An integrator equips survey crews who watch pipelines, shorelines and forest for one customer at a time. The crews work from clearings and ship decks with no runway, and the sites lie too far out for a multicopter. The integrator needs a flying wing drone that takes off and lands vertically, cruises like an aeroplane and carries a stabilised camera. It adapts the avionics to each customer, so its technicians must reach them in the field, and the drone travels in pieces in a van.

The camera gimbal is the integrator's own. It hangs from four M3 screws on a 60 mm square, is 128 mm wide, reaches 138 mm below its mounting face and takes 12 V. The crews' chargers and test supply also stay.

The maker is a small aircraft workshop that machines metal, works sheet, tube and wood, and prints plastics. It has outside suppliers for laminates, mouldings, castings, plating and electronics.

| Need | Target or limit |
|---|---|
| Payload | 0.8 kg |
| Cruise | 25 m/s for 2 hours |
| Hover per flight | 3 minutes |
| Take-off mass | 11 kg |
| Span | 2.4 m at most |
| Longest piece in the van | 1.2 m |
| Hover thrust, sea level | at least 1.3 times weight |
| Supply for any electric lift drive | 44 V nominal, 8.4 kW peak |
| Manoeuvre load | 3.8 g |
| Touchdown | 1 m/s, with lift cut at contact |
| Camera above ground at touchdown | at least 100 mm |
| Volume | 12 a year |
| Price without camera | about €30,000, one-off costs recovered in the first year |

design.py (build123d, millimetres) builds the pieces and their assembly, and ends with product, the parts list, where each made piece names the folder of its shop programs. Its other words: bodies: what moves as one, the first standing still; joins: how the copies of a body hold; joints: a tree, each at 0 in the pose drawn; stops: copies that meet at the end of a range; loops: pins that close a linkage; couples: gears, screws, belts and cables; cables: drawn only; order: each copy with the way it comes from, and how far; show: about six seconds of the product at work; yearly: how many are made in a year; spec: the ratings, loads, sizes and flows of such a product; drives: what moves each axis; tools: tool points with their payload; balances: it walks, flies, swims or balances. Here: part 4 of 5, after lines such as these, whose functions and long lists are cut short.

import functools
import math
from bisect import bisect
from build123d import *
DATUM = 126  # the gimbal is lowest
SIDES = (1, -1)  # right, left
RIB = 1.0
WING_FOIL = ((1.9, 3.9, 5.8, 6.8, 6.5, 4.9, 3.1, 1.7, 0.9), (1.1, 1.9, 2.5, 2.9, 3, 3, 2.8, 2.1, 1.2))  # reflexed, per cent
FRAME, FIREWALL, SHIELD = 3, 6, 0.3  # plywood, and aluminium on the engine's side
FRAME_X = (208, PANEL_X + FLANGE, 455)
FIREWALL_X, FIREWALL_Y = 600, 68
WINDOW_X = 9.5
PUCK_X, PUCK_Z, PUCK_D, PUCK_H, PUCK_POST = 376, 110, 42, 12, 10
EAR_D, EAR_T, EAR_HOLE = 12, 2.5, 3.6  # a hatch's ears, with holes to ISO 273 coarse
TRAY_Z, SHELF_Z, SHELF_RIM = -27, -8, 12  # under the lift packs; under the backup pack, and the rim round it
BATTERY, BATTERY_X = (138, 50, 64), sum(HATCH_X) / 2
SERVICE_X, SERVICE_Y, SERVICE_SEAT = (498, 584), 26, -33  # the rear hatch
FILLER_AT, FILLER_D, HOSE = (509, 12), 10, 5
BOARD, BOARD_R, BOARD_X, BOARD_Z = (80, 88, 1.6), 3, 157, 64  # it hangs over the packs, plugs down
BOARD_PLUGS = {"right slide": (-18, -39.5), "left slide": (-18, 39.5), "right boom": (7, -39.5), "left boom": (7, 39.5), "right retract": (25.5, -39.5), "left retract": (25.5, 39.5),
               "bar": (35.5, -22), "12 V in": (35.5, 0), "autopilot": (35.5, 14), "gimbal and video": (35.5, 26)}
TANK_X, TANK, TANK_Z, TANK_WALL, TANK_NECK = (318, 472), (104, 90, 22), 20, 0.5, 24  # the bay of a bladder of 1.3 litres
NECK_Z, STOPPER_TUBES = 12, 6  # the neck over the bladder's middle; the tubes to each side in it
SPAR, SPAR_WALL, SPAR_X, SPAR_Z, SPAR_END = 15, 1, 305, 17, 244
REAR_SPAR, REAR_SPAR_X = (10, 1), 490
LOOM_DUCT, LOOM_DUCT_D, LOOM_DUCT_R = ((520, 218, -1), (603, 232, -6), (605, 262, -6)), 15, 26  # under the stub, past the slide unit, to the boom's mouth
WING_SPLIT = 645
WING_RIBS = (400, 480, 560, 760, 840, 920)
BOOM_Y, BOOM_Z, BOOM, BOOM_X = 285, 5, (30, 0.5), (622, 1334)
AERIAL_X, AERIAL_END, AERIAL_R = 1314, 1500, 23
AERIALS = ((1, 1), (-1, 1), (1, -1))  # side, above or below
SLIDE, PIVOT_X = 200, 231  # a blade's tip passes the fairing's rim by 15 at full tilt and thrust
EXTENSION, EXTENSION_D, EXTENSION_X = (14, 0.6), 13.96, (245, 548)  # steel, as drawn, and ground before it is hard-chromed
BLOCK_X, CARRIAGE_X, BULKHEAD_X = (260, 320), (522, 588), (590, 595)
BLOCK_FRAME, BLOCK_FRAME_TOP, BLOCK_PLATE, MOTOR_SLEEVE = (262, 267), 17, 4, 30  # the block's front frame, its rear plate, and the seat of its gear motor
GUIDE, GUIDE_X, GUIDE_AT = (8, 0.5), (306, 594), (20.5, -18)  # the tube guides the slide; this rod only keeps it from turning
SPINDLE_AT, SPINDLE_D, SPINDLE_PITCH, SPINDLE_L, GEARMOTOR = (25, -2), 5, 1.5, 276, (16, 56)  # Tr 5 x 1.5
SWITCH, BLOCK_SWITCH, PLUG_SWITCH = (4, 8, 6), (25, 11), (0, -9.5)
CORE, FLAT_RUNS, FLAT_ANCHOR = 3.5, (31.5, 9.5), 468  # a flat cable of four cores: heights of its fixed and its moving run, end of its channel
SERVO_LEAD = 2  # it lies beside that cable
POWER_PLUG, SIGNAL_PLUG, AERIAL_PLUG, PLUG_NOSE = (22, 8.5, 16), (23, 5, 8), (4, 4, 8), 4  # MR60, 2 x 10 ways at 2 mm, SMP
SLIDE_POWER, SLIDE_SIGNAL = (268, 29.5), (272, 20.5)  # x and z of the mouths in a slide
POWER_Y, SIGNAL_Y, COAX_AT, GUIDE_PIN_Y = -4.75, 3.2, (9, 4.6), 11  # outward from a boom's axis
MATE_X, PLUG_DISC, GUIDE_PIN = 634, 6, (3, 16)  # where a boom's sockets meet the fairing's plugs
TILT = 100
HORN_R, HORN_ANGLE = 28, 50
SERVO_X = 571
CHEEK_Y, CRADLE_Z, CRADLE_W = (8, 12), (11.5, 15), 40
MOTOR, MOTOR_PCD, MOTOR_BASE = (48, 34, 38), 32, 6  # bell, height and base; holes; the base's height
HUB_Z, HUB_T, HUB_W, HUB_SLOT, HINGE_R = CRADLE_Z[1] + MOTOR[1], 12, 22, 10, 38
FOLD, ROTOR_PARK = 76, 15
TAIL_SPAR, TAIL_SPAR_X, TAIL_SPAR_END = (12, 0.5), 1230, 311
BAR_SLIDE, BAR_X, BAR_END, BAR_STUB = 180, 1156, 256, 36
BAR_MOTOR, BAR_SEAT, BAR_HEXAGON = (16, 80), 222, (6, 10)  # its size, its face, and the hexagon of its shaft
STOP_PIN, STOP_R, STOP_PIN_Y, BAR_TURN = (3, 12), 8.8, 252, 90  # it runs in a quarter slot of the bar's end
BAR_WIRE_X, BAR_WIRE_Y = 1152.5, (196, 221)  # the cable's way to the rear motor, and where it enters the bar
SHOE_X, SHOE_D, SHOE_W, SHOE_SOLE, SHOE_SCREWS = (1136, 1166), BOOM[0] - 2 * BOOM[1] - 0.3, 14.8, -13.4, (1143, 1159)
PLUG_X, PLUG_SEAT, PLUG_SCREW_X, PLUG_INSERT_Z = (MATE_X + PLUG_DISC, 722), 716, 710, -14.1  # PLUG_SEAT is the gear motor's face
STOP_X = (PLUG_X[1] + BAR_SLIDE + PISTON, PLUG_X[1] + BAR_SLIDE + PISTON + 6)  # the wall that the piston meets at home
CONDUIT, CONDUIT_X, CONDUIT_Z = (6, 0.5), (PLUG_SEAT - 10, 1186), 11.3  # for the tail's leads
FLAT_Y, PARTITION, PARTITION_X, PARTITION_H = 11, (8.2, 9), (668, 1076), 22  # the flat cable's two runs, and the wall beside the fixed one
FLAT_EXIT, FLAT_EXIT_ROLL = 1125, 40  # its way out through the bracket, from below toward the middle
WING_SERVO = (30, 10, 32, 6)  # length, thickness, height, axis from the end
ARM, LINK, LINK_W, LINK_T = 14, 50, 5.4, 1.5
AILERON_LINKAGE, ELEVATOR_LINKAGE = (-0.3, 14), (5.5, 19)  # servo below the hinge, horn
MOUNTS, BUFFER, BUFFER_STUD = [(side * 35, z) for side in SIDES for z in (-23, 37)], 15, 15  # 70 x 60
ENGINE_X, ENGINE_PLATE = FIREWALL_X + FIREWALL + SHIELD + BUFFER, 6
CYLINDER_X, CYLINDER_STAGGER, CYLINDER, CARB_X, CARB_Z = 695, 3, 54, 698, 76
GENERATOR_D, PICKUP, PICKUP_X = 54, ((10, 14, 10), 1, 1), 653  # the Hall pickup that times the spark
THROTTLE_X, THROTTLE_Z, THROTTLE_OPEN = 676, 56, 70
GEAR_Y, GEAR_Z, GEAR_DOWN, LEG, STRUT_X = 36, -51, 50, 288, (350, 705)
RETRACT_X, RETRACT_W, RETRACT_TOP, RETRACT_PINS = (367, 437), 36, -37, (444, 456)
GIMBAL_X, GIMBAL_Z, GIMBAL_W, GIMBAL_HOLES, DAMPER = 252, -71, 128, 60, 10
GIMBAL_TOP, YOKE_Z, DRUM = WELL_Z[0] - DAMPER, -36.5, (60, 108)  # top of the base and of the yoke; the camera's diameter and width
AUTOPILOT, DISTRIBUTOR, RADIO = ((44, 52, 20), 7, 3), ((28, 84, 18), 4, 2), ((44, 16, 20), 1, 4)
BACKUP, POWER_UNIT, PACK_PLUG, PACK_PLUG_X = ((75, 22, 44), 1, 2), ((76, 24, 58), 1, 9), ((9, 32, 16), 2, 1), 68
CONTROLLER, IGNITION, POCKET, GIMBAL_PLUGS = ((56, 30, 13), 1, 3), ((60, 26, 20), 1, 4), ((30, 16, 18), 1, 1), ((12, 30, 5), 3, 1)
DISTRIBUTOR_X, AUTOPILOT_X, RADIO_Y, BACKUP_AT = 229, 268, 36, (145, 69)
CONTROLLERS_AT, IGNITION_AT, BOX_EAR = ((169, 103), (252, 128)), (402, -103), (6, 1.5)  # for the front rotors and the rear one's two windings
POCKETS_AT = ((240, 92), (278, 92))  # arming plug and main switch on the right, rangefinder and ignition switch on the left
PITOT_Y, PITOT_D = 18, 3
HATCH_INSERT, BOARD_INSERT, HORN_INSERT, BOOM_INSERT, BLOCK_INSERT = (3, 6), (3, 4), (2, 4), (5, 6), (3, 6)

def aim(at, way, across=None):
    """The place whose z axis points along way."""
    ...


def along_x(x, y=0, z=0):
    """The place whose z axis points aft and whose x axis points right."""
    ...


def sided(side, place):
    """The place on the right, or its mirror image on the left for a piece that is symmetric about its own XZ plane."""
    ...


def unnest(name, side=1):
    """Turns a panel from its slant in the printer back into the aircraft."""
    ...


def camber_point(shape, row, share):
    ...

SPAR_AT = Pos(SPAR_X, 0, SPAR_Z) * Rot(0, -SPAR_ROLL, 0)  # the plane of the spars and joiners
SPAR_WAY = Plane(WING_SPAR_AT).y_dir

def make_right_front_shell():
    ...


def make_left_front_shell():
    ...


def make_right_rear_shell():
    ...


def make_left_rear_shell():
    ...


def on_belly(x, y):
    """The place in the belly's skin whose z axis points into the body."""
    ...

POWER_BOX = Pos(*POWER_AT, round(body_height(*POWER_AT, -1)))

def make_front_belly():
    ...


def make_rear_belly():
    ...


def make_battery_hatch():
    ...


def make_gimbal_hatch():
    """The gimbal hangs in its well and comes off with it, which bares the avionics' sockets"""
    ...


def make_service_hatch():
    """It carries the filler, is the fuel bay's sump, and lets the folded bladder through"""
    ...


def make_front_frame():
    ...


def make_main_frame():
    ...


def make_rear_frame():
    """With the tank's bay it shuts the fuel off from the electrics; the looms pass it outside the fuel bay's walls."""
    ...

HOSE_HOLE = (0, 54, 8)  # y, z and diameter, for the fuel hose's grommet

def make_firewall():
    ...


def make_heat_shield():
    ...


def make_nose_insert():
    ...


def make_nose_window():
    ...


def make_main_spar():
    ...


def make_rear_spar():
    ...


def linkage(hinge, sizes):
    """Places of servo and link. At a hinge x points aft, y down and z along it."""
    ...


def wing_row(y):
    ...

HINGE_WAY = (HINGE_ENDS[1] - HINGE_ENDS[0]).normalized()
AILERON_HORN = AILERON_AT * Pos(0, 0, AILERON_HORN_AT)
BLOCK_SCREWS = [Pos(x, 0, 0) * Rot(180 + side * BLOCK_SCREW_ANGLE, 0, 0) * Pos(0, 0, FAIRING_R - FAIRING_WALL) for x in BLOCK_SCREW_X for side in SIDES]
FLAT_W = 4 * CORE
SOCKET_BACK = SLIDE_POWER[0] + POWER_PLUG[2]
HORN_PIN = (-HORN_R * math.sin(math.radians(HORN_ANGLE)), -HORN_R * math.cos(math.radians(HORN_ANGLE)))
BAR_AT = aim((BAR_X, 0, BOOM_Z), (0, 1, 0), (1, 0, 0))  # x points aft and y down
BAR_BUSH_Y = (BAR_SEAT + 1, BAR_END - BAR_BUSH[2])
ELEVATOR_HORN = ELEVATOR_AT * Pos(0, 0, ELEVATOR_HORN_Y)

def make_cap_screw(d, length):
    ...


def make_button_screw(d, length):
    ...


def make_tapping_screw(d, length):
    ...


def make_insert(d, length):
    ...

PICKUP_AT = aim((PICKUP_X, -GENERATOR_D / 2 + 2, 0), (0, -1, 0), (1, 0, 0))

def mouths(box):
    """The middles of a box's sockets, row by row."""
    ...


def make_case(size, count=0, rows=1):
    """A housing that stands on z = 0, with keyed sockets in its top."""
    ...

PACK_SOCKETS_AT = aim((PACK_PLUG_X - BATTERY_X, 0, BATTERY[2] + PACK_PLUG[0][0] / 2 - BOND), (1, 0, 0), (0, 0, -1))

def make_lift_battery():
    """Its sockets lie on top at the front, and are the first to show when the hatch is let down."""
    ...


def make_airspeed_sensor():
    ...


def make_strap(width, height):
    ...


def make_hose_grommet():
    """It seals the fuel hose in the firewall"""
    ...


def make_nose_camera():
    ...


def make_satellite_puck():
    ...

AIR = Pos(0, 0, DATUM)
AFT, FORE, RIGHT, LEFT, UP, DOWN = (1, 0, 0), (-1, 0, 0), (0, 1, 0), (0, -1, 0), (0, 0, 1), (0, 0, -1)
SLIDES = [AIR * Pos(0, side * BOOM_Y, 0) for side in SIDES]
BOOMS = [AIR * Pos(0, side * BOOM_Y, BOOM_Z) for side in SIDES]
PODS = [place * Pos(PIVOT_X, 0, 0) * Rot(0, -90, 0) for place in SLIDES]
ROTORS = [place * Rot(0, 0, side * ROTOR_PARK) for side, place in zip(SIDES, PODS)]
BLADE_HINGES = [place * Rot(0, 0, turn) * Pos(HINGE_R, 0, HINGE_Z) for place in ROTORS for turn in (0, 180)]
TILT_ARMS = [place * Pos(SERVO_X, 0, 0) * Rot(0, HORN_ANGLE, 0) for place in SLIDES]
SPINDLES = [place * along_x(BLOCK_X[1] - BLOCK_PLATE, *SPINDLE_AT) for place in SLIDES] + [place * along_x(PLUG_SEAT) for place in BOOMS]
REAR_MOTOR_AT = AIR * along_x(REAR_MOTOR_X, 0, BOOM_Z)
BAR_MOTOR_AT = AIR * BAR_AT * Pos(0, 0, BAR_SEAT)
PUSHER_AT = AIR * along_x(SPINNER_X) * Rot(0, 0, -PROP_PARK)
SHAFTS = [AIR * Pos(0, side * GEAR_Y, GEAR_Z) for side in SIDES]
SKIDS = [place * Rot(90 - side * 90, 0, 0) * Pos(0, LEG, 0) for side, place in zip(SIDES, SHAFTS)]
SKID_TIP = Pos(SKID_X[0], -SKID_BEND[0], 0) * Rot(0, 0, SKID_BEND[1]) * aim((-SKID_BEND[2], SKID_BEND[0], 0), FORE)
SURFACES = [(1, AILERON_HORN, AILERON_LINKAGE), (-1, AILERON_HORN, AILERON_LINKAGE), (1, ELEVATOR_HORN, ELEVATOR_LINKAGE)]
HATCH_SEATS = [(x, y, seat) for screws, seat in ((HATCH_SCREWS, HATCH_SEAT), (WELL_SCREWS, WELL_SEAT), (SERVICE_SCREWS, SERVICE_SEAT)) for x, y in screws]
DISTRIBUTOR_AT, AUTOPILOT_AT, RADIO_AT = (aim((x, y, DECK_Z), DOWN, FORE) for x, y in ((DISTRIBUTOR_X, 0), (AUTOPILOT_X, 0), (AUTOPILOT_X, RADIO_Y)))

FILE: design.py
PACK_AT, BACKUP_BOX = Pos(BATTERY_X, BATTERY[1] / 2, TRAY_Z), Pos(*BACKUP_AT, SHELF_Z)
CONTROLLERS, POCKETS, IGNITION_BOX = [on_belly(*at) for at in CONTROLLERS_AT], [on_belly(*at) for at in POCKETS_AT], on_belly(*IGNITION_AT)
BELLY_BOXES = [*((AIR * sided(side, place), CONTROLLER) for place in CONTROLLERS for side in SIDES), (AIR * IGNITION_BOX, IGNITION), (AIR * POWER_BOX, POWER_UNIT)]
MOUNT_PLACES = [AIR * aim((ENGINE_X, y, z), FORE) for y, z in MOUNTS]


def at_servos(place):
    """A place beside each of the two ailerons' servos and the elevator's."""
    return [AIR * sided(side, linkage(hinge, sizes)[0] * place) for side, hinge, sizes in SURFACES]


LINKS = [AIR * sided(side, linkage(hinge, sizes)[1]) for side, hinge, sizes in SURFACES]


def both(place):
    return [AIR * sided(side, place) for side in SIDES]


# ---------------------------------------------------------------- pieces, bodies and joints

GREY, NYLON, BLACK = "#9a9ca0 paint", "grey plastic", "black plastic"
ALLOY, HARD_ALLOY = "aluminium 6061-T6", "aluminium 7075-T6"
HANDS = ("right", "left")


def handed(*names):
    return [f"{hand.capitalize()} {name}" for name in names for hand in HANDS]


def made(material, finish, *names):
    return {name: {"folder": name.lower().replace(" ", "_"), "material": material, "finish": finish} for name in names}


def bought(name, grams, finish=BLACK, **more):
    return {"bought": name, "grams": grams, "finish": finish, **more}


def thread(d, pitch, start, end, male=False):
    return {"male": male, "d": d, "pitch": pitch, "from": list(start), "to": list(end)}


def shoulder_screw(size, pitch, grams):
    shoulder, length, d, run, _ = size
    return bought(f"shoulder screw {shoulder} x {length}, M{d}", grams, "steel", threads=[thread(d, pitch, (0, 0, -length), (0, 0, -length - run), True)])


def outrunner(name, title, screws, grams):
    high = MOTOR[1]
    return {name: bought(title, 0.6 * grams, threads=[thread(3, 0.5, (x, y, 0), (x, y, MOTOR_BASE - 0.4)) for x, y in screws]),
            f"{name} bell": bought(title, 0.4 * grams, threads=[thread(5, 0.8, (0, 0, high), (0, 0, high - 10))])}


def buffer(rubber, size, d, stud, pitch, grams):
    return bought(f"{rubber} rubber buffer mount {size} x {size} M{d}, stud and tapped hole", grams, "black rubber",
                  threads=[thread(d, pitch, (0, 0, 0), (0, 0, d + 1.5)), thread(d, pitch, (0, 0, size), (0, 0, size + stud), True)])


def lead_screw(length, grams):
    return bought(SLIDE_MOTOR, grams, "steel", threads=[thread(SPINDLE_D, SPINDLE_PITCH, (0, 0, 1), (0, 0, length), True)])


def of(name, k, count=1):
    """The copies of a piece that belong to set k: 0 on the right, 1 on the left."""
    return [f"{name}-{k * count + n + 1}" for n in range(count)]


def each(k, *names):
    return [f"{name}-{k + 1}" for name in names]


def aerial_parts(side, name):
    return [f"{name}-{n + 1}" for n, (boom, _) in enumerate(AERIALS) if boom == side]


def rounded(vector):
    return [round(value, 4) + 0.0 for value in vector]


def joint(name, on, place, kind="hinge", **more):
    """A joint about or along the z axis of a place; it moves the body of the same name."""
    return {"name": name, "type": kind, "on": on, "moves": name, "at": rounded(place.position), "axis": rounded(Plane(place).z_dir), **more}


def pin(first, second, place):
    return {"between": [first, second], "at": rounded(place.position), "axis": rounded(Plane(place).z_dir)}


def drive(name, fixed, moving, rated, peak, speed, **more):
    return {"joint": name, "by": [fixed, moving], "rated": rated, "peak": peak, "speed": speed, **more}


def joined(kind, copy, *others):
    return [[copy, other, kind] for other in others]


def put(copies, way=None, travel=30, **more):
    step = {"put": [copies] if isinstance(copies, str) else list(copies), **more}
    return step if way is None else {**step, "from": rounded(way), "travel": travel}


def group(name, way, travel, *steps):
    return [{"group": name, "steps": list(steps)}, put("@" + name, way, travel)]


def flipped(side, vector):
    x, y, z = vector
    return x, side * y, z


BODIES, JOINS, JOINTS, LOOPS, COUPLES, DRIVES = {"airframe": []}, [], [], [], [], []
ABOUT_Y = aim((0, 0, 0), RIGHT)
SURFACE_NAMES = ("right aileron", "left aileron", "elevator")

for k, (side, hand) in enumerate(zip(SIDES, HANDS)):
    Hand, carriage, pod, rotor, shoe = hand.capitalize(), f"{hand} slide", f"{hand} tilt", f"{hand} rotor", f"{hand} bar slide"
    blades = [f"{hand} {which} blade" for which in ("upper", "lower")]
    legs, sockets = each(k, "Front strut", "Rear strut"), of("Strut socket", k, 2)
    opened = {carriage: SLIDE, **dict.fromkeys(blades, FOLD)}
    BODIES |= {
        carriage: each(k, "Carriage", "Slide nut", "Extension tube", "Tilt head", "Head pin", "Tilt servo") + of("Tilt servo screw", k, 4) + of("Tilt bearing", k, 2),
        f"{hand} spindle": each(k, "Spindle"),
        pod: each(k, "Motor cradle", "Tilt shaft", "Shaft clip", "Horn screw", "Pod ring", "Front motor")
        + of("Tilt bearing inner ring", k, 2) + of("Bearing spacer", k, 2) + of("Ring screw", k, 2) + of("Front motor screw", k, 4),
        f"{hand} tilt arm": each(k, "Tilt servo arm", "Arm screw"),
        f"{hand} pushrod": each(k, "Pushrod"),
        rotor: each(k, "Front motor bell", "Rotor hub", "Spinner dome", "Hub screw") + of("Blade screw", k, 2) + of("Blade washer", k, 2),
        **{name: [f"{Hand} blade-{n + 1}"] for n, name in enumerate(blades)},
        shoe: each(k, "Boom shoe", "Piston", "Push tube", "Bar axle", "Axle pin", "Stop pin") + each(k + 2, "Slide nut") + [f"{Hand} bar bracket-1"]
        + of("Bracket screw", k, 2) + ["Bar motor shaft-1"] * (side > 0),
        f"{hand} boom spindle": each(k, "Boom spindle"),
        f"{hand} skid": each(k, "Skid", "Skid shaft", "Retract hub", "Front strut", "Rear strut") + of("Strut socket", k, 2) + of("Strut foot", k, 2) + of("Skid pin", k, 6) + of("Skid plug", k, 2),
    }
    JOINTS += [
        joint(carriage, "airframe", SLIDES[k] * aim((CARRIAGE_X[0], 0, 0), FORE), "slide", range=[0, SLIDE]),
        joint(f"{hand} spindle", "airframe", SPINDLES[k]),
        joint(pod, carriage, PODS[k] * ABOUT_Y, range=[0, TILT], after=opened),
        joint(f"{hand} tilt arm", carriage, TILT_ARMS[k] * ABOUT_Y),
        joint(f"{hand} pushrod", f"{hand} tilt arm", TILT_ARMS[k] * Pos(HORN_R, 0, 0) * ABOUT_Y),
        joint(rotor, pod, ROTORS[k] * Pos(0, 0, HUB_Z), after={**opened, pod: TILT}),
        # Spin throws the blades open and the airstream folds them; in between, a spring washer keeps each where it is.
        *(joint(name, rotor, BLADE_HINGES[2 * k + n] * aim((0, 0, 0), LEFT), range=[0, FOLD], holds_by=[f"Blade washer-{2 * k + n + 1}", f"{Hand} blade-{n + 1}"], after={carriage: SLIDE})
          for n, name in enumerate(blades)),
        joint(shoe, "airframe", BOOMS[k] * aim((BAR_X, 0, 0), FORE), "slide", range=[0, BAR_SLIDE]),
        joint(f"{hand} boom spindle", "airframe", SPINDLES[k + 2]),
        joint(f"{hand} skid", "airframe", SHAFTS[k] * aim((RETRACT_X[1], 0, 0), (-side, 0, 0)), range=[0, GEAR_DOWN], lifted=True),
    ]
    LOOPS.append(pin(f"{hand} pushrod", pod, PODS[k] * Pos(HORN_PIN[0], 0, HORN_PIN[1]) * ABOUT_Y))
    COUPLES += [{"follows": screw, "drive": slide, "ratio": 360 / SPINDLE_PITCH, "between": [f"{spindle}-{k + 1}", f"Slide nut-{n + 1}"]}
                for slide, screw, spindle, n in ((carriage, f"{hand} spindle", "Spindle", k), (shoe, f"{hand} boom spindle", "Boom spindle", k + 2))]
    DRIVES += [
        drive(carriage, *each(k, "Slide motor", "Spindle"), 100, 150, 40, brake=True),
        drive(pod, *each(k, "Tilt servo", "Tilt servo arm"), 2, 4, 60),
        drive(rotor, *each(k, "Front motor", "Front motor bell"), 1.1, 1.4, 85000),
        drive(shoe, f"Slide motor-{k + 3}", f"Boom spindle-{k + 1}", 100, 150, 40, brake=True),
        drive(f"{hand} skid", *each(k, "Retract", "Retract hub"), 2, 4, 20, brake=True),
    ]
    JOINS += [
        *joined("glue", f"{Hand} front shell-1", "Front belly-1", "Front frame-1", "Main spar-1", f"{Hand} rear shell-1", "Nose insert-1"),
        *joined("press", f"{Hand} front shell-1", f"Board insert-{2 - k}", f"Board insert-{4 - k}"),  # all inserts are melted in
        *joined("glue", f"{Hand} rear shell-1", "Rear belly-1", "Main frame-1", "Rear frame-1", "Firewall-1", "Satellite puck-1"),
        *joined("glue", f"{Hand} fairing-1", "Main spar-1", "Rear spar-1", f"{Hand} rear shell-1", "Rear belly-1", *each(k, "Boom socket")),
        *joined("glue", *each(k, "Slide block", "Slide motor", "Guide rod", "Loom socket", "Signal socket", "Open bush", "Nose bush"), of("Slide switch", k, 2)[0]),
        *joined("press", *each(k, "Slide block"), *of("Block insert", k, 4)),
        *joined("glue", *each(k, "Slide bulkhead", "Guide rod"), of("Slide switch", k, 2)[1]),
        *joined("glue", *each(k, "Carriage", "Extension tube")),
        *joined("press", *each(k, "Guide rod"), *of("Stop ring", k, 2)),
        *joined("press", *each(k, "Head pin", "Tilt head", "Extension tube")),
        *joined("press", *each(k, "Tilt head"), *of("Tilt bearing", k, 2)),
        *joined("glue", *each(k, "Rotor hub", "Spinner dome")),
        *joined("glue", *each(k, "Wing spar"), f"{Hand} inner wing-1", f"{Hand} outer wing-1"),
        *joined("glue", f"{Hand} inner wing-1", f"{Hand} outer wing-1", *each(k, "Wing dowel")),
        *joined("glue", f"{Hand} outer wing-1", f"{Hand} wing tip-1", f"Hinge pin-{k + 1}", f"Hinge pin-{k + 3}"),
        *joined("glue", f"{Hand} wing tip-1", f"{Hand} winglet-1"),
        *joined("glue", *each(k, "Boom", "Boom cap"), f"{Hand} tailplane-1", f"{Hand} fin root-1"),
        *joined("glue", f"{Hand} motor plug-1", *each(k + 2, "Slide motor"), *each(k, "Conduit", "Socket carrier"), *of("Boom switch", k, 2)),
        *joined("glue", *each(k, "Socket carrier"), *each(k + 2, "Loom socket", "Signal socket"), *aerial_parts(side, "Aerial socket")),
        *joined("glue", *each(k, "Plug carrier", "Boom socket", "Guide pin", "Loom plug", "Signal plug"), *aerial_parts(side, "Aerial plug")),  # on a jig, in line with the sockets
        *joined("press", f"{Hand} motor plug-1", *each(k, "Boom insert")), *joined("glue", *each(k, "Piston", "Push tube")),
        *joined("press", *each(k, "Axle pin", "Bar axle"), f"{Hand} bar bracket-1"), *joined("glue", f"{Hand} bar bracket-1", *each(k, "Bar axle", "Stop pin")),
        *joined("glue", f"{Hand} aileron-1", f"Hinge bush-{k + 1}", f"Hinge bush-{k + 3}"), *joined("glue", "Elevator-1", f"Hinge bush-{k + 5}"),
        *joined("glue", "Tail spar-1", f"{Hand} tailplane-1", f"{Hand} fin root-1"),
        *joined("glue", f"{Hand} tailplane-1", f"Hinge pin-{k + 5}"),
        *joined("glue", f"{Hand} fin root-1", f"{Hand} fin-1"),
        *joined("glue", f"{Hand} bar half-1", "Bar tube-1", "Rear motor carrier-1", *of("Bar bush", k, 2)),
        *joined("glue", "Rear belly-1", *each(k, "Skid bush")),
        *joined("glue", *each(k, "Skid"), *of("Skid plug", k, 2)),
        *joined("weld", *each(k, "Skid"), *of("Strut foot", k, 2)),
        *(pair for leg, foot in zip(legs, of("Strut foot", k, 2)) for pair in joined("glue", leg, foot)),
        *joined("glue", *each(k, "Skid shaft", "Retract hub"), *sockets),  # retaining compound, which takes the torque off the pins' holes; in the hub only under its collar
        *(pair for roll_pin, pinned in zip(of("Skid pin", k, 6), (*zip(sockets, legs), *((hub, f"Skid shaft-{k + 1}") for hub in (sockets[0], *each(k, "Retract hub") * 2, sockets[1]))))
          for pair in joined("press", roll_pin, *pinned)),
        *joined("tie", *each(k, "Battery strap"), "Battery hatch-1", "Lift battery-1", "Lift battery-2"),
    ]

for k, (name, (side, hinge, (_, horn)), throw, bushes) in enumerate(zip(SURFACE_NAMES, SURFACES, (20, 20, 25), ((1, 3), (2, 4), (5, 6)))):
    BODIES |= {name: [f"{name.capitalize()}-1", f"Horn insert-{k + 1}", f"Link screw-{k + 4}", *(f"Hinge bush-{n}" for n in bushes)],
               f"{name} arm": each(k, "Wing servo arm", "Link screw"), f"{name} link": each(k, "Servo link")}
    JOINTS += [joint(name, "airframe", AIR * sided(side, hinge) * Rot(90 - side * 90, 0, 0), range=[-throw, throw]),
               joint(f"{name} arm", "airframe", at_servos(Pos())[k]), joint(f"{name} link", f"{name} arm", LINKS[k])]
    LOOPS.append(pin(f"{name} link", name, LINKS[k] * Pos(LINK, 0, 0)))
    DRIVES.append(drive(name, *each(k, "Wing servo", "Wing servo arm"), *(round(torque * horn / ARM, 2) for torque in (0.5, 1.1)), 300))
    JOINS += joined("press", f"{name.capitalize()}-1", f"Horn insert-{k + 1}")

BAR_OUT = {f"{hand} bar slide": BAR_SLIDE for hand in HANDS}
BODIES |= {
    "bar tilt": each(0, *handed("bar half"), "Bar tube", "Bar motor", "Rear motor mount", "Rear motor carrier", "Rear pod dome", "Dome screw", "Rear motor")
    + of("Rear motor screw", 0, 4) + of("Bar bush", 0, 4),
    "rear rotor": each(0, "Rear motor bell", "Rear propeller", "Rear propeller screw"),
    "pusher": each(0, "Crankshaft", "Spinner plate", "Pusher propeller", "Propeller washer", "Propeller nut", "Spinner", "Spinner screw"),
    "throttle": each(0, "Throttle shaft", "Throttle servo spline"),
    "gimbal pan": ["Gimbal yoke-1"],
    "gimbal tilt": ["Gimbal camera-1"],
}
JOINTS += [
    joint("bar tilt", "right bar slide", BAR_MOTOR_AT, range=[0, BAR_TURN], after=BAR_OUT),
    joint("rear rotor", "bar tilt", REAR_MOTOR_AT, after={**BAR_OUT, "bar tilt": BAR_TURN}),
    joint("pusher", "airframe", PUSHER_AT),
    joint("throttle", "airframe", AIR * along_x(THROTTLE_X, 0, THROTTLE_Z), range=[0, THROTTLE_OPEN]),
    joint("gimbal pan", "airframe", AIR * Pos(GIMBAL_X, 0, YOKE_Z)),
    joint("gimbal tilt", "gimbal pan", AIR * Pos(GIMBAL_X, 0, GIMBAL_Z) * ABOUT_Y, range=[-90, 20]),
]
LOOPS.append(pin("bar tilt", "left bar slide", AIR * sided(-1, BAR_AT * Pos(0, 0, BAR_BUSH_Y[1]))))
DRIVES += [
    drive("bar tilt", "Bar motor-1", "Bar motor shaft-1", 0.9, 1.3, 60, brake=True),
    drive("rear rotor", "Rear motor-1", "Rear motor bell-1", 1.6, 2, 108000),
    drive("pusher", "Engine-1", "Crankshaft-1", 3, 3.2, 45000),
    drive("throttle", "Throttle servo-1", "Throttle servo spline-1", 0.06, 0.15, 300),
    drive("gimbal pan", "Gimbal base-1", "Gimbal yoke-1", 0.2, 0.4, 90),
    drive("gimbal tilt", "Gimbal yoke-1", "Gimbal camera-1", 0.2, 0.4, 90),
]
JOINS += [
    *joined("glue", *each(0, "Rear belly", "Front belly", "Main frame", "Rear frame", "Firewall", "Rear spar", "Gear plate")),
    *joined("glue", *each(0, "Front belly", "Front frame", "Nose insert", "Arming plug", "Rangefinder", "Ignition switch", "Main switch")),
    *joined("glue", *each(0, "Nose insert", "Nose window", "Nose camera", "Airspeed sensor")),
    *(pair for name in ("front shell", "rear shell", "tailplane") for pair in joined("glue", *each(0, *handed(name)))),
    *joined("glue", *each(0, "Tank bay", "Main frame", "Rear frame")),
    *joined("glue", *each(0, "Service hatch", "Filler valve", "Drain mast")),
    *joined("press", *each(0, "Firewall", "Hose grommet")),
    *joined("tie", *each(0, "Backup strap", "Front belly", "Backup battery")),
    *joined("press", "Front belly-1", *of("Hatch insert", 0, 8)), *joined("press", "Rear belly-1", *of("Hatch insert", 4, 2)),
    *joined("press", *each(0, "Fuel tank", "Tank stopper")),  # its own screw swells it in the neck
    *joined("press", *each(0, "Throttle shaft", "Throttle servo spline")),  # a splined coupling
    # These boxes and the bladder sit on self-adhesive mushroom tape, and pull off by hand
    *joined("glue", *each(0, "Avionics deck", "Autopilot", "Power distributor", "Command radio", "Video radio")),
    *joined("glue", *each(0, "Tank bay", "Fuel tank")),
    *joined("glue", *each(0, "Bar tube", "Rear motor carrier", "Rear motor mount")),  # with epoxy for 180 C
    *joined("glue", *each(0, "Right bar half", "Bar motor")),
    *joined("glue", "Boom cap-1", "Aerial-1", "Aerial-3"), *joined("glue", "Boom cap-2", "Aerial-2"),
]


# ---------------------------------------------------------------- harness

BEND = 3  # the least radius of a cable, in diameters
PACK_WIRE, FEED_WIRE, LOOM, COAX = 6.5, 4.5, 8.5, 1.8  # 8 and 4 mm2; a loom holds four cores: three phases of 2.5 mm2 and a screened bundle
CORES = [(n - 1.5) * CORE for n in range(4)]  # across a flat cable
CORE_COLOURS = ("black", "black", "black", "grey")
BAR_LANES = ((1161.2, -3.2), (1164.7, -3.4), (1164.7, 0.2), (1148, -1))  # past the bar's motor


def lead(d, colour, *corners, side=1, shift=0):
    """A cable round corners (x, y, z) on the airframe or (x, y, z, body); mirrored by side, or shifted along y."""
    spots = [Vector(x, side * y + shift, z + DATUM) for x, y, z, *_ in corners]
    bodies = [(*corner, "airframe")[3] for corner in corners]
    ways = [(b - a).normalized() for a, b in zip(spots, spots[1:])]
    reach = [0, *(BEND * d * math.tan(math.radians(a.get_angle(b)) / 2) for a, b in zip(ways, ways[1:])), 0]
    stations = {}
    for k, way in enumerate(ways):
        length = (spots[k + 1] - spots[k]).length
        straight = length - reach[k] - reach[k + 1] > 0.5
        runs = (reach[k], length - reach[k + 1]) if straight else (length * reach[k] / (reach[k] + reach[k + 1]),)
        stations |= {tuple(rounded(spots[k] + way * run)): (body, way) for body, run in zip(bodies[k:], runs)}
    return [{"d": d, "finish": f"{colour} silicone", "through": [[body, list(spot), rounded(way)] for spot, (body, way) in stations.items()]}]


def pair(d, across, *corners, side=1):
    """Plus and minus side by side, so that their fields cancel."""
    spots = [Vector(corner) for corner in corners]
    ways = [(b - a).normalized() for a, b in zip(spots, spots[1:])]
    offsets = [(Vector(across) - ways[0] * ways[0].dot(Vector(across))).normalized() * d / 2]
    for before, after in zip(ways, [*ways[1:], ways[-1]]):  # each corner is mitred
        offsets.append(offsets[-1] - before * offsets[-1].dot(before + after) / before.dot(before + after))
    return [lead(d, colour, *(tuple(spot + offset * sign) for spot, offset in zip(spots, offsets)), side=side)[0] for sign, colour in zip(SIDES, ("red", "black"))]


def on(body, *corners):
    return [(*corner, body) for corner in corners]


def socket(place, box, n=0, aside=0):
    """Where a lead ends in a box's socket."""
    return tuple((place * Pos(*mouths(box)[n]) * Pos(aside, 0, -1)).position)


def autopilot(n):
    return socket(AUTOPILOT_AT, AUTOPILOT, n)


def distributor(n):
    return socket(DISTRIBUTOR_AT, DISTRIBUTOR, n)


def radio(n, side=1):
    return flipped(side, socket(RADIO_AT, RADIO, n))


def power_unit(n):
    return socket(POWER_BOX, POWER_UNIT, n)


def ignition(n):
    return socket(IGNITION_BOX, IGNITION, n)


def gimbal(n):
    return socket(Pos(GIMBAL_X, 0, GIMBAL_TOP), GIMBAL_PLUGS, n)


def pack(n, side=1):
    return flipped(side, socket(PACK_AT * PACK_SOCKETS_AT, PACK_PLUG, n))


def pocket(n, side=1, aside=0):
    return flipped(side, socket(POCKETS[n], POCKET, 0, aside))


def board(plug):
    x, y = BOARD_PLUGS[plug]
    return BOARD_X + x, -y, BOARD_Z - BOARD[2] - 7


def slide_socket(mouth, aside=0):
    return mouth[0] + PLUG_NOSE - 1, BOOM_Y + aside, mouth[1]


def boom_end(half, size, y, z=0):
    """Where a lead ends in the back of a boom's socket (1) or of the fairing's plug (-1)."""
    return MATE_X + half * (size[2] - 1), BOOM_Y + y, BOOM_Z + z


def boom_signal(half, z):
    return boom_end(half, SIGNAL_PLUG, SIGNAL_Y, z)


def boom_coax(half, above):
    return boom_end(half, AERIAL_PLUG, COAX_AT[0], above * COAX_AT[1])


def rib_hole(y):
    return tuple(camber_point(WING_FOIL, wing_row(y), 0.42))


def in_duct(inward, up):
    """A lane through the fairing's duct, over the loom."""
    path = FilletPolyline(*LOOM_DUCT, radius=LOOM_DUCT_R)
    return [tuple(path @ share + Vector(UP).cross(path % share) * inward + Vector(UP) * up) for share in (0, 0.63, 0.75, 0.87, 1)]


def servo_lead(hinge, sizes, out):
    return [tuple((linkage(hinge, sizes)[0] * Pos(x, 0, -WING_SERVO[2] + 1)).position) for x in (-out, WING_SERVO[3] - WING_SERVO[0] + 1)]


def slide_cables(hand, shift):
    """About the fairing's axis. The flat cable's bend rolls half the stroke, between channel and carriage; it is drawn on the carriage"""
    slide, pod, (fixed, moving), bend = f"{hand} slide", f"{hand} tilt", FLAT_RUNS, CARRIAGE_X[1] - 2
    back, low = SLIDE_SIGNAL[0] + SIGNAL_PLUG[2] - 1, SLIDE_SIGNAL[1] + 0.5
    beside, bundle = (FLAT_W + SERVO_LEAD) / 2, ((-3.5, 2.3), (-1.8, -0.8), (1.8, -0.8), (3.5, 2.3))  # the servo's lead; the cores in the tube
    exits = (((287, -3, 2), (257, -18, 1)), ((277, -5, -2), (262, -18, -3)), ((277, -1, -2), (257, -14, -2)), ((282, 0, 2), (257, -14, 2)))
    entries = ((219, -28, 1), (216, -28, -8), (216, -29, -3), (217, -29, 7))

    def channel(y, signal):
        start = [(back, y, low), (back + 6.5, y, low), (back + 13, y, fixed)] if signal else [(SOCKET_BACK - 1, y, fixed)]
        return *start, (BLOCK_X[1], y, fixed), *on(slide, (bend, y, fixed), (bend, y, moving))

    cores = [lead(CORE, colour, *channel(y, colour == "grey"), *on(slide, (SERVO_X - 8.5, y, moving), (EXTENSION_X[1] + 4.5, *lane), (SERVO_X - 250, *lane), *way),
                  *on(pod, entry, (PIVOT_X - CRADLE_Z[1] - 3, 1.5 - MOTOR[2] / 2, z)), shift=shift)
             for y, colour, lane, way, entry, z in zip(CORES, CORE_COLOURS, bundle, exits, entries, (CORES[2], CORES[0], CORES[1], CORES[3]))]
    return [*cores, *(lead(d, colour, *corners, shift=shift) for d, colour, corners in (
        (SERVO_LEAD, "orange", [*channel(beside, True), *on(slide, (SERVO_X - 10, beside, moving), (556, 5, 17), (548, -10, 19), (544, -22, 19), (546, -22, 9))]),
        (2.5, "grey", [(back, 10, low - 1), (283, 14, 19), (289, 27, 20), (248, 23, 20), (249, 25, 5), (BLOCK_X[1] - BLOCK_PLATE - GEARMOTOR[1] + 1, *SPINDLE_AT)]),
        (1.5, "grey", [(back, 10.5, low + 1), (283, 10, 22), (300, 13, 30), (315, 27, 23), (313, 23, 14), (BLOCK_X[1] - 3, *BLOCK_SWITCH)]),
        (1.5, "grey", [(back, 3, low - 1.5), (286, 5, 19), (295, 11, 5), (305, 16, -9), (297, *GUIDE_AT), (602, *GUIDE_AT), (602, *BLOCK_SWITCH), (BULKHEAD_X[0] + 3, *BLOCK_SWITCH)]),  # through the guide rod
    ))]

def boom_cables(hand, side):
    """The flat cable stands on edge: aft behind its wall, round a bend behind the shoe, and forward to the bracket's window.
    The bend rolls half the stroke, as far as the wall's end; it is drawn on the shoe"""
    shoe, back, fixed, moving, bend = f"{hand} bar slide", MATE_X + POWER_PLUG[2], BOOM_Y - FLAT_Y, BOOM_Y + FLAT_Y, SHOE_X[1] + FLAT_Y + 2
    exits = (((1129, 275, -18), (1143, 255, -18)), ((1126, 277, -19), (1137, 255, -25)), ((1122, 277, -19), (1136, 255, -14)), ((1119, 279, -18), (1128, 251, -24)))
    entries = (((1160, 224, -10.5), (1158, 204, -6)), ((1162, 224, -14.5), (1164, 203, -2)), ((1156, 223, -10), (1158, 206, -13)), ((1148, 223, -12), (1149, 207, 2)))
    cores = []
    for across, colour, way, entry, (x, z) in zip(CORES, CORE_COLOURS, exits, entries, BAR_LANES):
        up, start = BOOM_Z + across, boom_signal(1, across) if colour == "grey" else boom_end(1, POWER_PLUG, POWER_Y, across)
        in_bar = [*entry, (x, BAR_WIRE_Y[0], z), (x, BAR_SEAT - BAR_MOTOR[1], z), (BAR_WIRE_X, 2 * BAR_STUB, up), (BAR_WIRE_X, MOTOR[2] / 2 - 2, up)]
        if colour == "grey" and side > 0:  # on the right the fourth core serves the bar's motor, on the left the rear motor's encoder
            in_bar = [entry[0], (BAR_X - 3, BAR_SEAT - 14, BOOM_Z - 6)]
        cores.append(lead(CORE, colour, start, (back + 4, *start[1:]), (back + 12, fixed, up), (PLUG_X[1], fixed, up),
                          *on(shoe, (bend, fixed, up), (bend, moving, up), (FLAT_EXIT - across, moving, up), *way), *on("bar tilt", *in_bar), side=side))
    top, low, lane = BOOM_Z + CONDUIT_Z, BOOM_Z + PLUG_SWITCH[1], BOOM_Y - PARTITION[1] - 1

    def aerial(above, *corners):
        y, z = BOOM_Y + above, top + 0.8
        return [boom_coax(1, above), *corners, (CONDUIT_X[0] - 6, y, z), (TAIL_SPAR_X + 10, y, z), (AERIAL_X - 20, BOOM_Y, BOOM_Z + above), (AERIAL_X, BOOM_Y, BOOM_Z + above), (AERIAL_X, BOOM_Y, BOOM_Z + 10 * above)]

    return [*cores, *(lead(d, colour, *corners, side=side) for d, colour, corners in (
        (2.5, "grey", [boom_signal(1, 0), (back, BOOM_Y + SIGNAL_Y, BOOM_Z), (PLUG_SEAT - GEARMOTOR[1] + 1, BOOM_Y, BOOM_Z)]),
        *((1.5, "grey", [boom_signal(1, z), (back, BOOM_Y + 7, low + 4), (back + 15, BOOM_Y + 7, low), (back + 15, lane, low), (x, lane, low), (x, BOOM_Y - 3, low)])
          for x, z in ((PLUG_X[1] - 2.2, -3), (STOP_X[0] + 2.3, -5))),
        (COAX, "brown", aerial(1, (652, 294, 10), (668, 291, 15))),
        *[(COAX, "brown", aerial(-1, (650, 295, 1), (664, 295, 9), (672, 288, 18))),
          (2.5, "orange", [boom_signal(1, 9), (back + 10, BOOM_Y, top - 1.2), (CONDUIT_X[1] + 4, BOOM_Y, top - 1.2), (1205, 277, 6), (1201, 237, 3), (1170, 227, 15),
                           *servo_lead(ELEVATOR_HORN, ELEVATOR_LINKAGE, 32)])] * (side > 0),
    ))]


def side_cables(side):
    """From the avionics to the controllers, and to the sockets of slide and boom."""
    front, rear = ([socket(place, CONTROLLER, n) for n in range(3)] for place in CONTROLLERS)
    aerials = [(radio(0), (287, 39, 50), (302, 55, 49), (324, 68, 40), (349, 84, 24), (455, 88, 6), (500, 114, 6), (519, 178, 0), (522, 190, -1), *in_duct(-6, 0.8), (613, 290, 13), boom_coax(-1, 1))]
    if side > 0:
        aerials.append((radio(2), (268, 50, 47), (288, 75, 40), (325, 82, 32), (345, 86, 25), (450, 93, 9), (498, 113, 12), (513, 183, 6), (516, 209, 3), *in_duct(6, 0.8), (611, 286, -2), boom_coax(-1, -1)))
    return [
        # An S on top of the pack makes the pair 200 long, which lets the hatch down by 120; the sockets show at 90.
        pair(PACK_WIRE, RIGHT, pack(0), (106, 17, 42), (117, 54, 41), (155, 52, 42), (158, 10, 44), (197, 6, 42), (219, 29, 33), distributor(7), side=side),
        pair(FEED_WIRE, AFT, distributor(6), (220, 14, 28), (218, 74, 24), (208, 86, 18), (189, 95, 12), front[2], side=side),
        pair(FEED_WIRE, AFT, distributor(3), (237, 34, 39), (235, 85, 40), (233, 125, 22), rear[0], side=side),
        *(lead(d, colour, *corners, side=side) for d, colour, corners in (
            (LOOM, "black", [front[0], (152, 101, 22), (208, 120, 14), (240, 150, 10), (241, 207, 8), (241, 250, 9), (243, 283, 28), slide_socket(SLIDE_POWER)]),
            (LOOM, "black", [rear[2], (290, 123, 30), (318, 124, 30), (349, 124, 19), (456, 128, 3), (492, 134, 12), (503, 188, 0), (508, 214, -3), (604, 234, -7), (606, 274, -10), boom_end(-1, POWER_PLUG, POWER_Y)]),
            (2.5, "grey", [autopilot(19), (253, 16, 38), (256, 59, 30), (253, 122, 12), rear[1]]),  # the controllers' bus
            (2.5, "grey", [rear[1], (248, 120, 8), (224, 116, 6), (208, 114, 6), (172, 104, 6), front[1]]),
            (4, "grey", [board("right slide"), (141, 43, 48), (195, 50, 46), (215, 53, 46), (232, 102, 40), (249, 147, 19), (253, 211, 13), (252, 251, 13), (257, 290, 21), slide_socket(SLIDE_SIGNAL, 6)]),
            (3, "orange", [autopilot(6), (278, 28, 34), (276, 88, 33), (264, 151, 15), (257, 205, 11), (257, 247, 11), (262, 275, 21), slide_socket(SLIDE_SIGNAL, -6)]),  # tilt and aileron servos
            (2.5, "orange", [slide_socket(SLIDE_SIGNAL, 9), (259, 295, 22), (261, 314, 23), (273, 314, 17), (283, 331, 10), (306, 341, 7), (336, 354, 5), (413, 387, 11),
                             *(rib_hole(y) for y in (*WING_RIBS[:3], WING_SPLIT)), *servo_lead(AILERON_HORN, AILERON_LINKAGE, 48)]),
            (4, "grey", [board("right boom"), (170, 42, 48), (195, 47, 43), (221, 49, 46), (292, 62, 36), (319, 64, 33), (356, 81, 19), (452, 84, 8), (493, 108, 9), (509, 185, 3),
                         (517, 207, 0), (526, 220, 4), *in_duct(0, 5)[1:], (611, 300, 13), boom_signal(-1, 0)]),
            *((COAX, "brown", corners) for corners in aerials),
            (2.5, "grey", [radio(1), (272, 35, 40), (254, 23, 40), autopilot(20)]),
            (2.5, "orange", [board("right retract"), (182, 41, 44), (213, 50, 35), (290, 76, 2), (347, 80, 4), (396, 72, -16), (402, 60, -22),
                             (402, 42, -27), (402, 11, -27), (402, 11, -50), (402, GEAR_Y - RETRACT_W / 2 + 1, -50)]),
        ))]


def engine_cables():
    """The leads pass outside the fuel bay's walls and through the firewall's notches. Only hoses lie in the bay."""
    (right, left), barb = ((CYLINDER_X + side * CYLINDER_STAGGER, side * 113) for side in SIDES), SERVICE_SEAT + 18
    feed, filler = ((TANK_X[1] + 18, side * STOPPER_TUBES, TANK_Z + NECK_Z) for side in (-1, 1))
    return [lead(d, colour, *corners) for d, colour, corners in (
        (5, "black", [power_unit(8), (180, -67, 50), (208, -52, 52), (251, -60, 46), (296, -67, 34), (325, -64, 24), (347, -78, 10), (455, -76, 2), (490, -66, 10), (603, -59, 7), (640, -58, 6),
                      (ENGINE_X + 19, 1 - GENERATOR_D / 2, 0)]),
        (2.5, "grey", [ignition(1), (405, -98, 15), (457, -90, 12), (496, -82, 12), (591, -63, 2), (647, -44, -2), socket(PICKUP_AT, PICKUP)]),  # the spark's trigger
        (4, "black", [ignition(2), (421, -92, 11), (458, -85, 15), (484, -75, 15), (590, -60, -3), (614, -57, -5), (617, 51, -8), (645, 46, -9), (661, 63, -23), (*right, -36), (*right, -1)]),
        (4, "black", [ignition(3), (425, -98, 11), (454, -88, 2), (492, -80, -11), (597, -64, -4), (638, -57, -6), (660, -44, -29), (*left, -36), (*left, -1)]),
        (2, "orange", [autopilot(3), (283, 2, 40), (300, 56, 36), (347, 74, 8), (455, 76, 2), (490, 68, 9), (603, 60, 6), (616, 56, 20), (630, 40, 52), (640, -6, 64), (THROTTLE_X - 21, -6, THROTTLE_Z)]),
        (HOSE, "yellow", [feed, (520, -6, 32), *((FIREWALL_X + x, *HOSE_HOLE[:2]) for x in (-15, 20)), (645, 10, 57), (668, 19, 58), (CARB_X - 16, 16, CARB_Z - 9)]),  # fuel hose to the carburettor
        (HOSE, "yellow", [filler, (568, 6, 32), (568, 40, 20), (528, 38, 14), (*FILLER_AT, barb + 30), (*FILLER_AT, barb)]),  # filler hose; its loop lets the hatch down by 120
    )]


def body_cables():
    return [pair(PACK_WIRE, AFT, distributor(2), (238, 15, 29), (241, 84, 30), pocket(0)), *(lead(d, colour, *corners) for d, colour, corners in (
        (3, "grey", [pack(1), (98, 43, 43), (120, 41, 59), (122, -10, 54), (88, -20, 55), (89, -52, 50), (119, -66, 51), power_unit(0)]),  # balance leads, with slack for the hatch
        (3, "grey", [pack(1, -1), (101, -32, 49), (126, -32, 56), (158, 3, 51), (154, -30, 53), (115, -46, 52), (120, -60, 43), power_unit(1)]),
        (2.5, "grey", [socket(BACKUP_BOX, BACKUP, 0), (125, 66, 48), (108, 44, 57), (108, -44, 57), (125, -68, 45), power_unit(2)]),
        (4, "red", [socket(BACKUP_BOX, BACKUP, 1), (168, 68, 52), (208, 51, 59), (238, 54, 48), (273, 86, 29), pocket(1, 1, -5)]),  # through the main switch to the autopilot
        (4, "red", [pocket(1), (278, 84, 24), (268, 50, 28), (268, 23, 34), autopilot(13)]),
        (2, "grey", [pocket(1, 1, 5), (284, 82, 23), (272, 30, 24), (237, -37, 27), (205, -52, 33), (194, -54, 47), (169, -66, 47), power_unit(7)]),  # its second pole wakes the power unit
        (3, "red", [power_unit(4), (143, -68, 48), (170, -56, 62), (208, -52, 64), (247, -65, 54), (273, -86, 30), pocket(1, -1, -5)]),  # through the ignition switch
        (3, "red", [pocket(1, -1, 5), (284, -88, 4), (347, -90, 4), (378, -98, 10), ignition(0)]),
        (4, "red", [power_unit(5), (152, -68, 49), (207, -45, 54), (214, -42, 42), (236, -21, 43), distributor(1)]),  # to and from the lift packs; current sensor
        (5, "red", [power_unit(3), (139, -64, 46), (152, -48, 54), (174, -23, 50), (190, -7, 48), board("12 V in")]),
        (5, "grey", [power_unit(6), (159, -73, 49), (209, -46, 61), (242, -50, 44), (251, -10, 30), autopilot(16)]),
        (3, "grey", [board("autopilot"), (197, -15, 50), (205, -13, 48), (233, 5, 42), (244, 7, 44), autopilot(18)]),
        (3, "red", [board("gimbal and video"), (197, -29, 52), (212, -38, 53), (258, -39, 45), radio(2, -1)]),
        # The gimbal's supply, control and video leads, with slack to let its hatch down
        (3, "red", [board("gimbal and video"), (196, -26, 48), (217, -24, 22), (280, -24, 26), (282, -2, 26), (255, 3, 33), gimbal(1)]),
        (2.5, "grey", [autopilot(11), (268, 8, 40), (308, 12, 36), (304, 42, 28), (280, 22, 24), (252, 10, 28), gimbal(2)]),
        (2.5, "black", [radio(3, -1), (254, -35, 41), (305, -39, 35), (304, -23, 32), (253, -11, 28), gimbal(0)]),
        (3, "grey", [board("bar"), (197, 32, 47), (212, 45, 38), (291, 65, 29), (322, 69, 28), (347, 73, 16), (454, 79, 8), (505, 108, 8), (523, 195, 3), (524, 202, 2), *in_duct(-4.3, 3.6), (609, 288, 3),
                     boom_signal(-1, -6)]),
        (2.5, "orange", [autopilot(5), (284, 16, 44), (304, 59, 46), (349, 81, 24), (455, 87, 17), (498, 111, 16), (507, 209, 3), *in_duct(4.3, 3.6), (608, 286, 16), boom_signal(-1, 7)]),  # elevator servo
        (3, "grey", [(PUCK_X, 0, PUCK_Z - 17), (374, 0, 80), (312, 6, 72), (302, 7, 44), (283, 7, 40), autopilot(4)]),
        (2, "grey", [(WINDOW_X + 20, 0, 0), (40, 0, 4), (59, 1, 37), (81, 0, 47), (203, 3, 53), (246, -12, 46), (279, -15, 46), autopilot(1)]),
        (2, "grey", [(WINDOW_X + 22, PITOT_Y, 0), (50, 14, 4), (55, 3, 38), (80, 3, 48), (200, 2, 48), (240, 1, 46), (253, 0, 44), autopilot(17)]),
        (2, "grey", [pocket(0, -1), (241, -86, 20), (270, -30, 34), (282, -8, 40), autopilot(2)]),
    ))]


CABLES = [cable for runs in (body_cables(), engine_cables(), *(runs for side, hand in zip(SIDES, HANDS) for runs in (side_cables(side), slide_cables(hand, side * BOOM_Y), boom_cables(hand, side))))
          for run in runs for cable in run]


# ---------------------------------------------------------------- order of assembly

def skid_steps(k, side):
    out, back, plugs = (0, side, 0), (0, -side, 0), of("Skid plug", k, 2)
    return [*group(f"{HANDS[k]} skid frame", out, 40, put(each(k, "Skid")), put(of("Strut foot", k, 2), back), put(each(k, "Front strut", "Rear strut"), back), put(of("Strut socket", k, 2), back),
                   put(plugs[0], Plane(SKIDS[k] * SKID_TIP).z_dir), put(plugs[1], AFT)),
            put(each(k, "Skid shaft"), FORE, 400), put(of("Skid pin", k, 6), DOWN)]


def belly_box_steps(n, copy):
    out = -Plane(BELLY_BOXES[n][0]).z_dir
    return [put(copy, out, BELLY_BOXES[n][1][0][2] + 15), put(of("Controller screw", n, 2), out)]


def slide_steps(k):
    """The slide, tilt and pod are built, wired and cycled on the bench. They go into the fairing as one, are screwed to it, and are plugged in through its mouth with the slide run out."""
    hand, switches, rings = HANDS[k], of("Slide switch", k, 2), of("Stop ring", k, 2)
    bearings = list(zip(of("Tilt bearing", k, 2), of("Tilt bearing inner ring", k, 2)))
    inserts, screws = ([put(copy, Plane(place).z_dir, 12) for copy, place in zip(of(name, k, 4), BLOCK_SCREWS)] for name in ("Block insert", "Block screw"))
    return group(
        f"{hand} slide unit", FORE, 420, put(each(k, "Slide block")), *inserts, put(each(k, "Open bush"), FORE), put([f"Nose bush-{k + 1}", switches[0]], AFT),
        put(each(k, "Loom socket", "Signal socket"), FORE), put(each(k, "Guide rod"), AFT), put(rings[0], AFT, 290),
        *group(f"{hand} carriage", AFT, 360, put(each(k, "Carriage")), put(each(k, "Slide nut"), UP),
               put(each(k, "Extension tube"), FORE), put(each(k, "Tilt servo", "Tilt servo arm"), DOWN, 50), put(of("Tilt servo screw", k, 4), LEFT, 12),
               put(each(k, "Pushrod"), DOWN), put(each(k, "Arm screw"), LEFT)),
        put(rings[1], AFT), *group(f"{hand} bulkhead", AFT, 20, put(each(k, "Slide bulkhead")), put(switches[1], FORE)),
        put(each(k, "Slide motor", "Spindle"), FORE, 320),
        *group(f"{hand} head", FORE, 30, put(each(k, "Tilt head")), put(bearings[0], RIGHT), put(bearings[1], LEFT)),
        put(each(k, "Head pin"), UP), put(f"Bearing spacer-{2 * k + 1}", RIGHT), put(f"Bearing spacer-{2 * k + 2}", LEFT),
        *group(f"{hand} pod", FORE, 50, put(each(k, "Motor cradle")), put(each(k, "Pod ring"), FORE), put(of("Ring screw", k, 2), FORE),
               put(each(k, "Front motor", "Front motor bell"), FORE), put(of("Front motor screw", k, 4), AFT)),
        put(each(k, "Tilt shaft"), LEFT), put(each(k, "Shaft clip"), AFT, 12), put(each(k, "Horn screw"), LEFT)) + screws


def rotor_steps(k):
    hinges = [Plane(place) for place in BLADE_HINGES[2 * k:2 * k + 2]]
    return [*group(f"{HANDS[k]} rotor head", FORE, 130, put(each(k, "Spinner dome")), put(each(k, "Rotor hub"), hinges[0].x_dir, 90),
                   *(step for n, hinge in enumerate(hinges) for step in (put(f"{HANDS[k].capitalize()} blade-{n + 1}", hinge.x_dir), put(f"Blade washer-{2 * k + n + 1}", hinge.x_dir),
                                                                         put(f"Blade screw-{2 * k + n + 1}", hinge.y_dir)))),
            put(each(k, "Hub screw"), FORE, 40)]


def socket_steps(k, side):
    """The leads are soldered to the plugs on the bench. As the socket goes in, cords draw them forward through duct and frames to the hatches, where they get their other plugs."""
    return group(f"{HANDS[k]} boom socket", AFT, 90, put(each(k, "Plug carrier")), put([*each(k, "Loom plug", "Signal plug", "Guide pin"), *aerial_parts(side, "Aerial plug")], AFT),
                 put(each(k, "Boom socket"), AFT, 90))


def boom_steps(k, side):
    """The boom plugs itself in over the last 4 of its way."""
    hand, switches = HANDS[k], of("Boom switch", k, 2)
    return [*group(f"{hand} boom", AFT, 100, put(each(k, "Boom")),
                   *group(f"{hand} boom drive", FORE, 580, put(f"{hand.capitalize()} motor plug-1"), put(each(k, "Boom insert"), DOWN), put(switches[0], AFT), put(switches[1], FORE),
                          *group(f"{hand} piston", UP, 40, put(each(k, "Piston")), put(each(k + 2, "Slide nut"), UP)), put(each(k, "Push tube"), AFT),
                          put([f"Slide motor-{k + 3}", f"Boom spindle-{k + 1}"], FORE, 300), put(each(k, "Conduit"), UP), put(each(k, "Socket carrier"), FORE),
                          put([*each(k + 2, "Loom socket", "Signal socket"), *aerial_parts(side, "Aerial socket")], FORE)),
                   put(each(k, "Plug screw"), DOWN), put(each(k, "Boom shoe"), AFT, 230), put(each(k, "Boom cap"), AFT)),
            put(each(k, "Boom screw"), DOWN, 40)]


def bar_steps(k, side):
    Hand, out, back, bushes = HANDS[k].capitalize(), (0, side, 0), (0, -side, 0), of("Bar bush", k, 2)
    return [*group(f"{HANDS[k]} bar half", out, 220, put(f"{Hand} bar half-1"), *(put(bush, out, 40) for bush in bushes), *[put(each(0, "Bar motor", "Bar motor shaft"), back, 210)] * (side > 0)),
            *group(f"{HANDS[k]} bar bracket", out, 40, put(f"{Hand} bar bracket-1"), put(each(k, "Bar axle", "Stop pin"), back, 20), put(each(k, "Axle pin"), UP))]


def servo_steps(k):
    """A servo goes in from below; the cover holds it."""
    bay, along = Plane(at_servos(Pos())[k]).y_dir * SURFACES[k][0], Plane(LINKS[k]).z_dir
    return [put(each(k, "Wing servo", "Wing servo arm"), bay), put(each(k, "Servo cover"), bay), put([f"Cover screw-{k + 1 + 3 * n}" for n in range(3)], bay),
            put(each(k, "Servo link"), bay), put([f"Link screw-{k + 1}", f"Link screw-{k + 4}"], along, 8)]


def surface_steps(k, way, *ends):
    """With its horn's insert, and a bush from each end."""
    return group(SURFACE_NAMES[k] + " with insert", way, 60, put(f"{SURFACE_NAMES[k].capitalize()}-1"), put(each(k, "Horn insert"), Plane(LINKS[k]).z_dir, 6),
                 *(put(f"Hinge bush-{n}", out, 10) for n, out in ends))


def wing_steps(k, side):
    Hand, out, hinge, spar = HANDS[k].capitalize(), (0, side, 0), Vector(flipped(side, HINGE_WAY)), Vector(flipped(side, SPAR_WAY))
    return [*group(f"{HANDS[k]} wing", spar, 130, put(f"{Hand} outer wing-1"), *surface_steps(k, AFT, (k + 1, -hinge), (k + 3, hinge)),
                   put(f"Hinge pin-{k + 1}", -hinge, 40), put(f"Hinge pin-{k + 3}", hinge, 60),
                   put(f"{Hand} inner wing-1", (0, -side, 0)), put(each(k, "Wing spar"), -spar, 640), put(each(k, "Wing dowel"), -spar, 40),
                   put(f"{Hand} wing tip-1", out), put(f"{Hand} winglet-1", UP)),
            put(f"Wing bolt-{k + 3}", -Plane(SPAR_AT).z_dir)]


ORDER = [
    put("Rear belly-1"), put("Front belly-1", FORE), put(each(0, "Front frame", "Main frame"), UP, 80), put(of("Skid bush", 0, 2), AFT), put("Gear plate-1", UP),
    *(put(each(k, "Retract", "Retract hub"), DOWN) for k in (0, 1)), put(of("Retract screw", 0, 8), DOWN, 40),
    *(step for k, side in enumerate(SIDES) for step in skid_steps(k, side)), put(of("Hatch insert", 0, 10), DOWN), put("Rear spar-1", UP),
    *group("tank", UP, 130, put("Tank bay-1"), put("Rear frame-1", AFT), put("Fuel tank-1", AFT, 160), put("Tank stopper-1", AFT)),
    *group("firewall", UP, 120, put("Firewall-1"), put("Heat shield-1", AFT), put("Hose grommet-1", AFT),
           put(of("Engine mount", 0, 4), AFT), put(of("Engine washer", 0, 4), FORE), put(of("Engine nut", 0, 4), FORE)),
    *(put(f"{name}-1", -Plane(sided(side, place)).z_dir) for place, names in zip(POCKETS, (("Arming plug", "Rangefinder"), ("Main switch", "Ignition switch"))) for side, name in zip(SIDES, names)),
    *(step for n, copy in enumerate((*of("Front controller", 0, 2), *of("Rear controller", 0, 2), "Ignition box-1", "Power unit-1")) for step in belly_box_steps(n, copy)),
    *(put(f"{name}-1", UP, 120) for name in handed("rear shell")),
    *(step for k, name in enumerate(handed("front shell")) for step in group(name.lower(), UP, 120, put(f"{name}-1"), put([f"Board insert-{2 - k}", f"Board insert-{4 - k}"], DOWN, 90))),
    put("Main spar-1", RIGHT, 470), put("Satellite puck-1", UP),
    put("Backup battery-1", path=[[0, -50, 0], [0, 0, -90]]), put("Backup strap-1", in_place="tied"),
    put("Mechanism board-1", DOWN, 120), put(of("Board screw", 0, 4), DOWN, 120),
    *group("avionics", DOWN, 130, put("Avionics deck-1"), put(each(0, "Autopilot", "Power distributor", "Command radio", "Video radio"), DOWN)), put(of("Deck screw", 0, 4), DOWN, 130),
    *group("gimbal hatch", DOWN, 70, put("Gimbal hatch-1"),
           *group("gimbal", DOWN, 70, put(each(0, "Gimbal base", "Gimbal yoke", "Gimbal camera")), put(of("Gimbal damper", 0, 4), UP)), put(of("Damper screw", 0, 4), UP)),
    put(of("Hatch screw", 1, 4), DOWN),
    *group("engine", AFT, 140, put(each(0, "Engine", "Crankshaft", "Throttle shaft")), put(each(0, "Throttle servo", "Throttle servo spline"), FORE, 8), put(of("Throttle screw", 0, 2), UP)),
    put(of("Engine screw", 0, 4), AFT, 140),
    *group("rear hatch", DOWN, 60, put("Service hatch-1"), put(each(0, "Filler valve", "Drain mast"), DOWN)), put(of("Hatch screw", 4, 2), DOWN),
    *group("nose", FORE, 70, put("Nose insert-1"), put("Nose window-1", FORE), put(each(0, "Nose camera", "Airspeed sensor"), AFT)),
    *(step for k, side in enumerate(SIDES) for step in (
        *group(f"{HANDS[k]} fairing", (0, side, 0), 50, put(f"{HANDS[k].capitalize()} fairing-1"), *socket_steps(k, side)),
        *slide_steps(k), put(each(k, "Wing joiner"), (0, side, 0), 170), put(each(k, "Wing bolt"), -Plane(SPAR_AT).z_dir), *boom_steps(k, side))),
    *group("crossbar", DOWN, 60, put("Rear motor mount-1"), put(each(0, "Rear motor", "Rear motor bell"), AFT), put(of("Rear motor screw", 0, 4), FORE),
           put("Rear motor carrier-1", FORE, 50), put("Bar tube-1", RIGHT, 300), put("Rear propeller-1", AFT), put("Rear propeller screw-1", AFT),
           put("Rear pod dome-1", FORE, 70), put("Dome screw-1", DOWN), *bar_steps(0, 1), *bar_steps(1, -1)), put(of("Bracket screw", 0, 4), DOWN),
    *group("tailplane", AFT, 200, put("Left tailplane-1"), put("Hinge pin-6", RIGHT), *surface_steps(2, RIGHT, (5, RIGHT), (6, LEFT)),
           *group("right tailplane", RIGHT, 30, put("Right tailplane-1"), put("Hinge pin-5", LEFT))), put("Tail spar-1", RIGHT, 630),
    put("Right fin root-1", RIGHT, 40), put("Left fin root-1", LEFT, 40), put(each(0, *handed("fin")), UP), put(of("Aerial", 0, 2), UP), put("Aerial-3", DOWN),
    *(step for k, side in enumerate(SIDES) for step in wing_steps(k, side)), *(step for k in range(3) for step in servo_steps(k)),
    *group("batteries", DOWN, 90, put("Battery hatch-1"), put("Lift battery-1", UP), put("Lift battery-2", UP), put(of("Battery strap", 0, 2), in_place="tied")),
    put(of("Hatch screw", 0, 4), DOWN), *rotor_steps(0), *rotor_steps(1),
    *(put(f"{name}-1", AFT, 60) for name in ("Spinner plate", "Pusher propeller", "Propeller washer", "Propeller nut", "Spinner", "Spinner screw")),
]


if __name__ == "__main__":
    cap, button, tapping = (functools.cache(make) for make in (make_cap_screw, make_button_screw, make_tapping_screw))
    assembly = Compound(children=[
        AIR * unnest("belly") * make_rear_belly(),  # Rear belly-1
        AIR * unnest("belly") * make_front_belly(),  # Front belly-1
        AIR * make_right_front_shell(),  # Right front shell-1
        AIR * make_left_front_shell(),  # Left front shell-1
        AIR * make_right_rear_shell(),  # Right rear shell-1
        AIR * make_left_rear_shell(),  # Left rear shell-1
        AIR * along_x(FRAME_X[0]) * make_front_frame(),  # Front frame-1
        AIR * along_x(FRAME_X[1]) * make_main_frame(),  # Main frame-1
        AIR * along_x(FRAME_X[2]) * make_rear_frame(),  # Rear frame-1
        AIR * along_x(FIREWALL_X) * make_firewall(),  # Firewall-1
        AIR * along_x(FIREWALL_X + FIREWALL) * make_heat_shield(),  # Heat shield-1
        AIR * along_x(FIREWALL_X, *HOSE_HOLE[:2]) * make_hose_grommet(),  # Hose grommet-1
        AIR * SPAR_AT * Pos(0, -SPAR_END, 0) * make_main_spar(),  # Main spar-1
        AIR * aim((REAR_SPAR_X, -SPAR_END, 0), RIGHT) * make_rear_spar(),  # Rear spar-1
        AIR * make_nose_insert(),  # Nose insert-1
        AIR * along_x(WINDOW_X) * make_nose_window(),  # Nose window-1
        AIR * make_nose_camera(),  # Nose camera-1
        AIR * make_airspeed_sensor(),  # Airspeed sensor-1
        AIR * Pos(PUCK_X, 0, PUCK_Z) * make_satellite_puck(),  # Satellite puck-1

        AIR * make_battery_hatch(),  # Battery hatch-1
        AIR * make_gimbal_hatch(),  # Gimbal hatch-1
        AIR * make_service_hatch(),  # Service hatch-1
        *[AIR * aim(at, DOWN) * make_insert(*HATCH_INSERT) for at in HATCH_SEATS],  # Hatch insert
        *[AIR * aim((x, y, z - EAR_T), DOWN) * button(3, 8) for x, y, z in HATCH_SEATS],  # Hatch screw
        *[place * make_lift_battery() for place in both(PACK_AT)],  # Lift battery
        AIR * BACKUP_BOX * make_case(*BACKUP),  # Backup battery-1
        AIR * BACKUP_BOX * Pos(0, 0, -RIB) * make_strap(BACKUP[0][1], BACKUP[0][2] + RIB),  # Backup strap-1
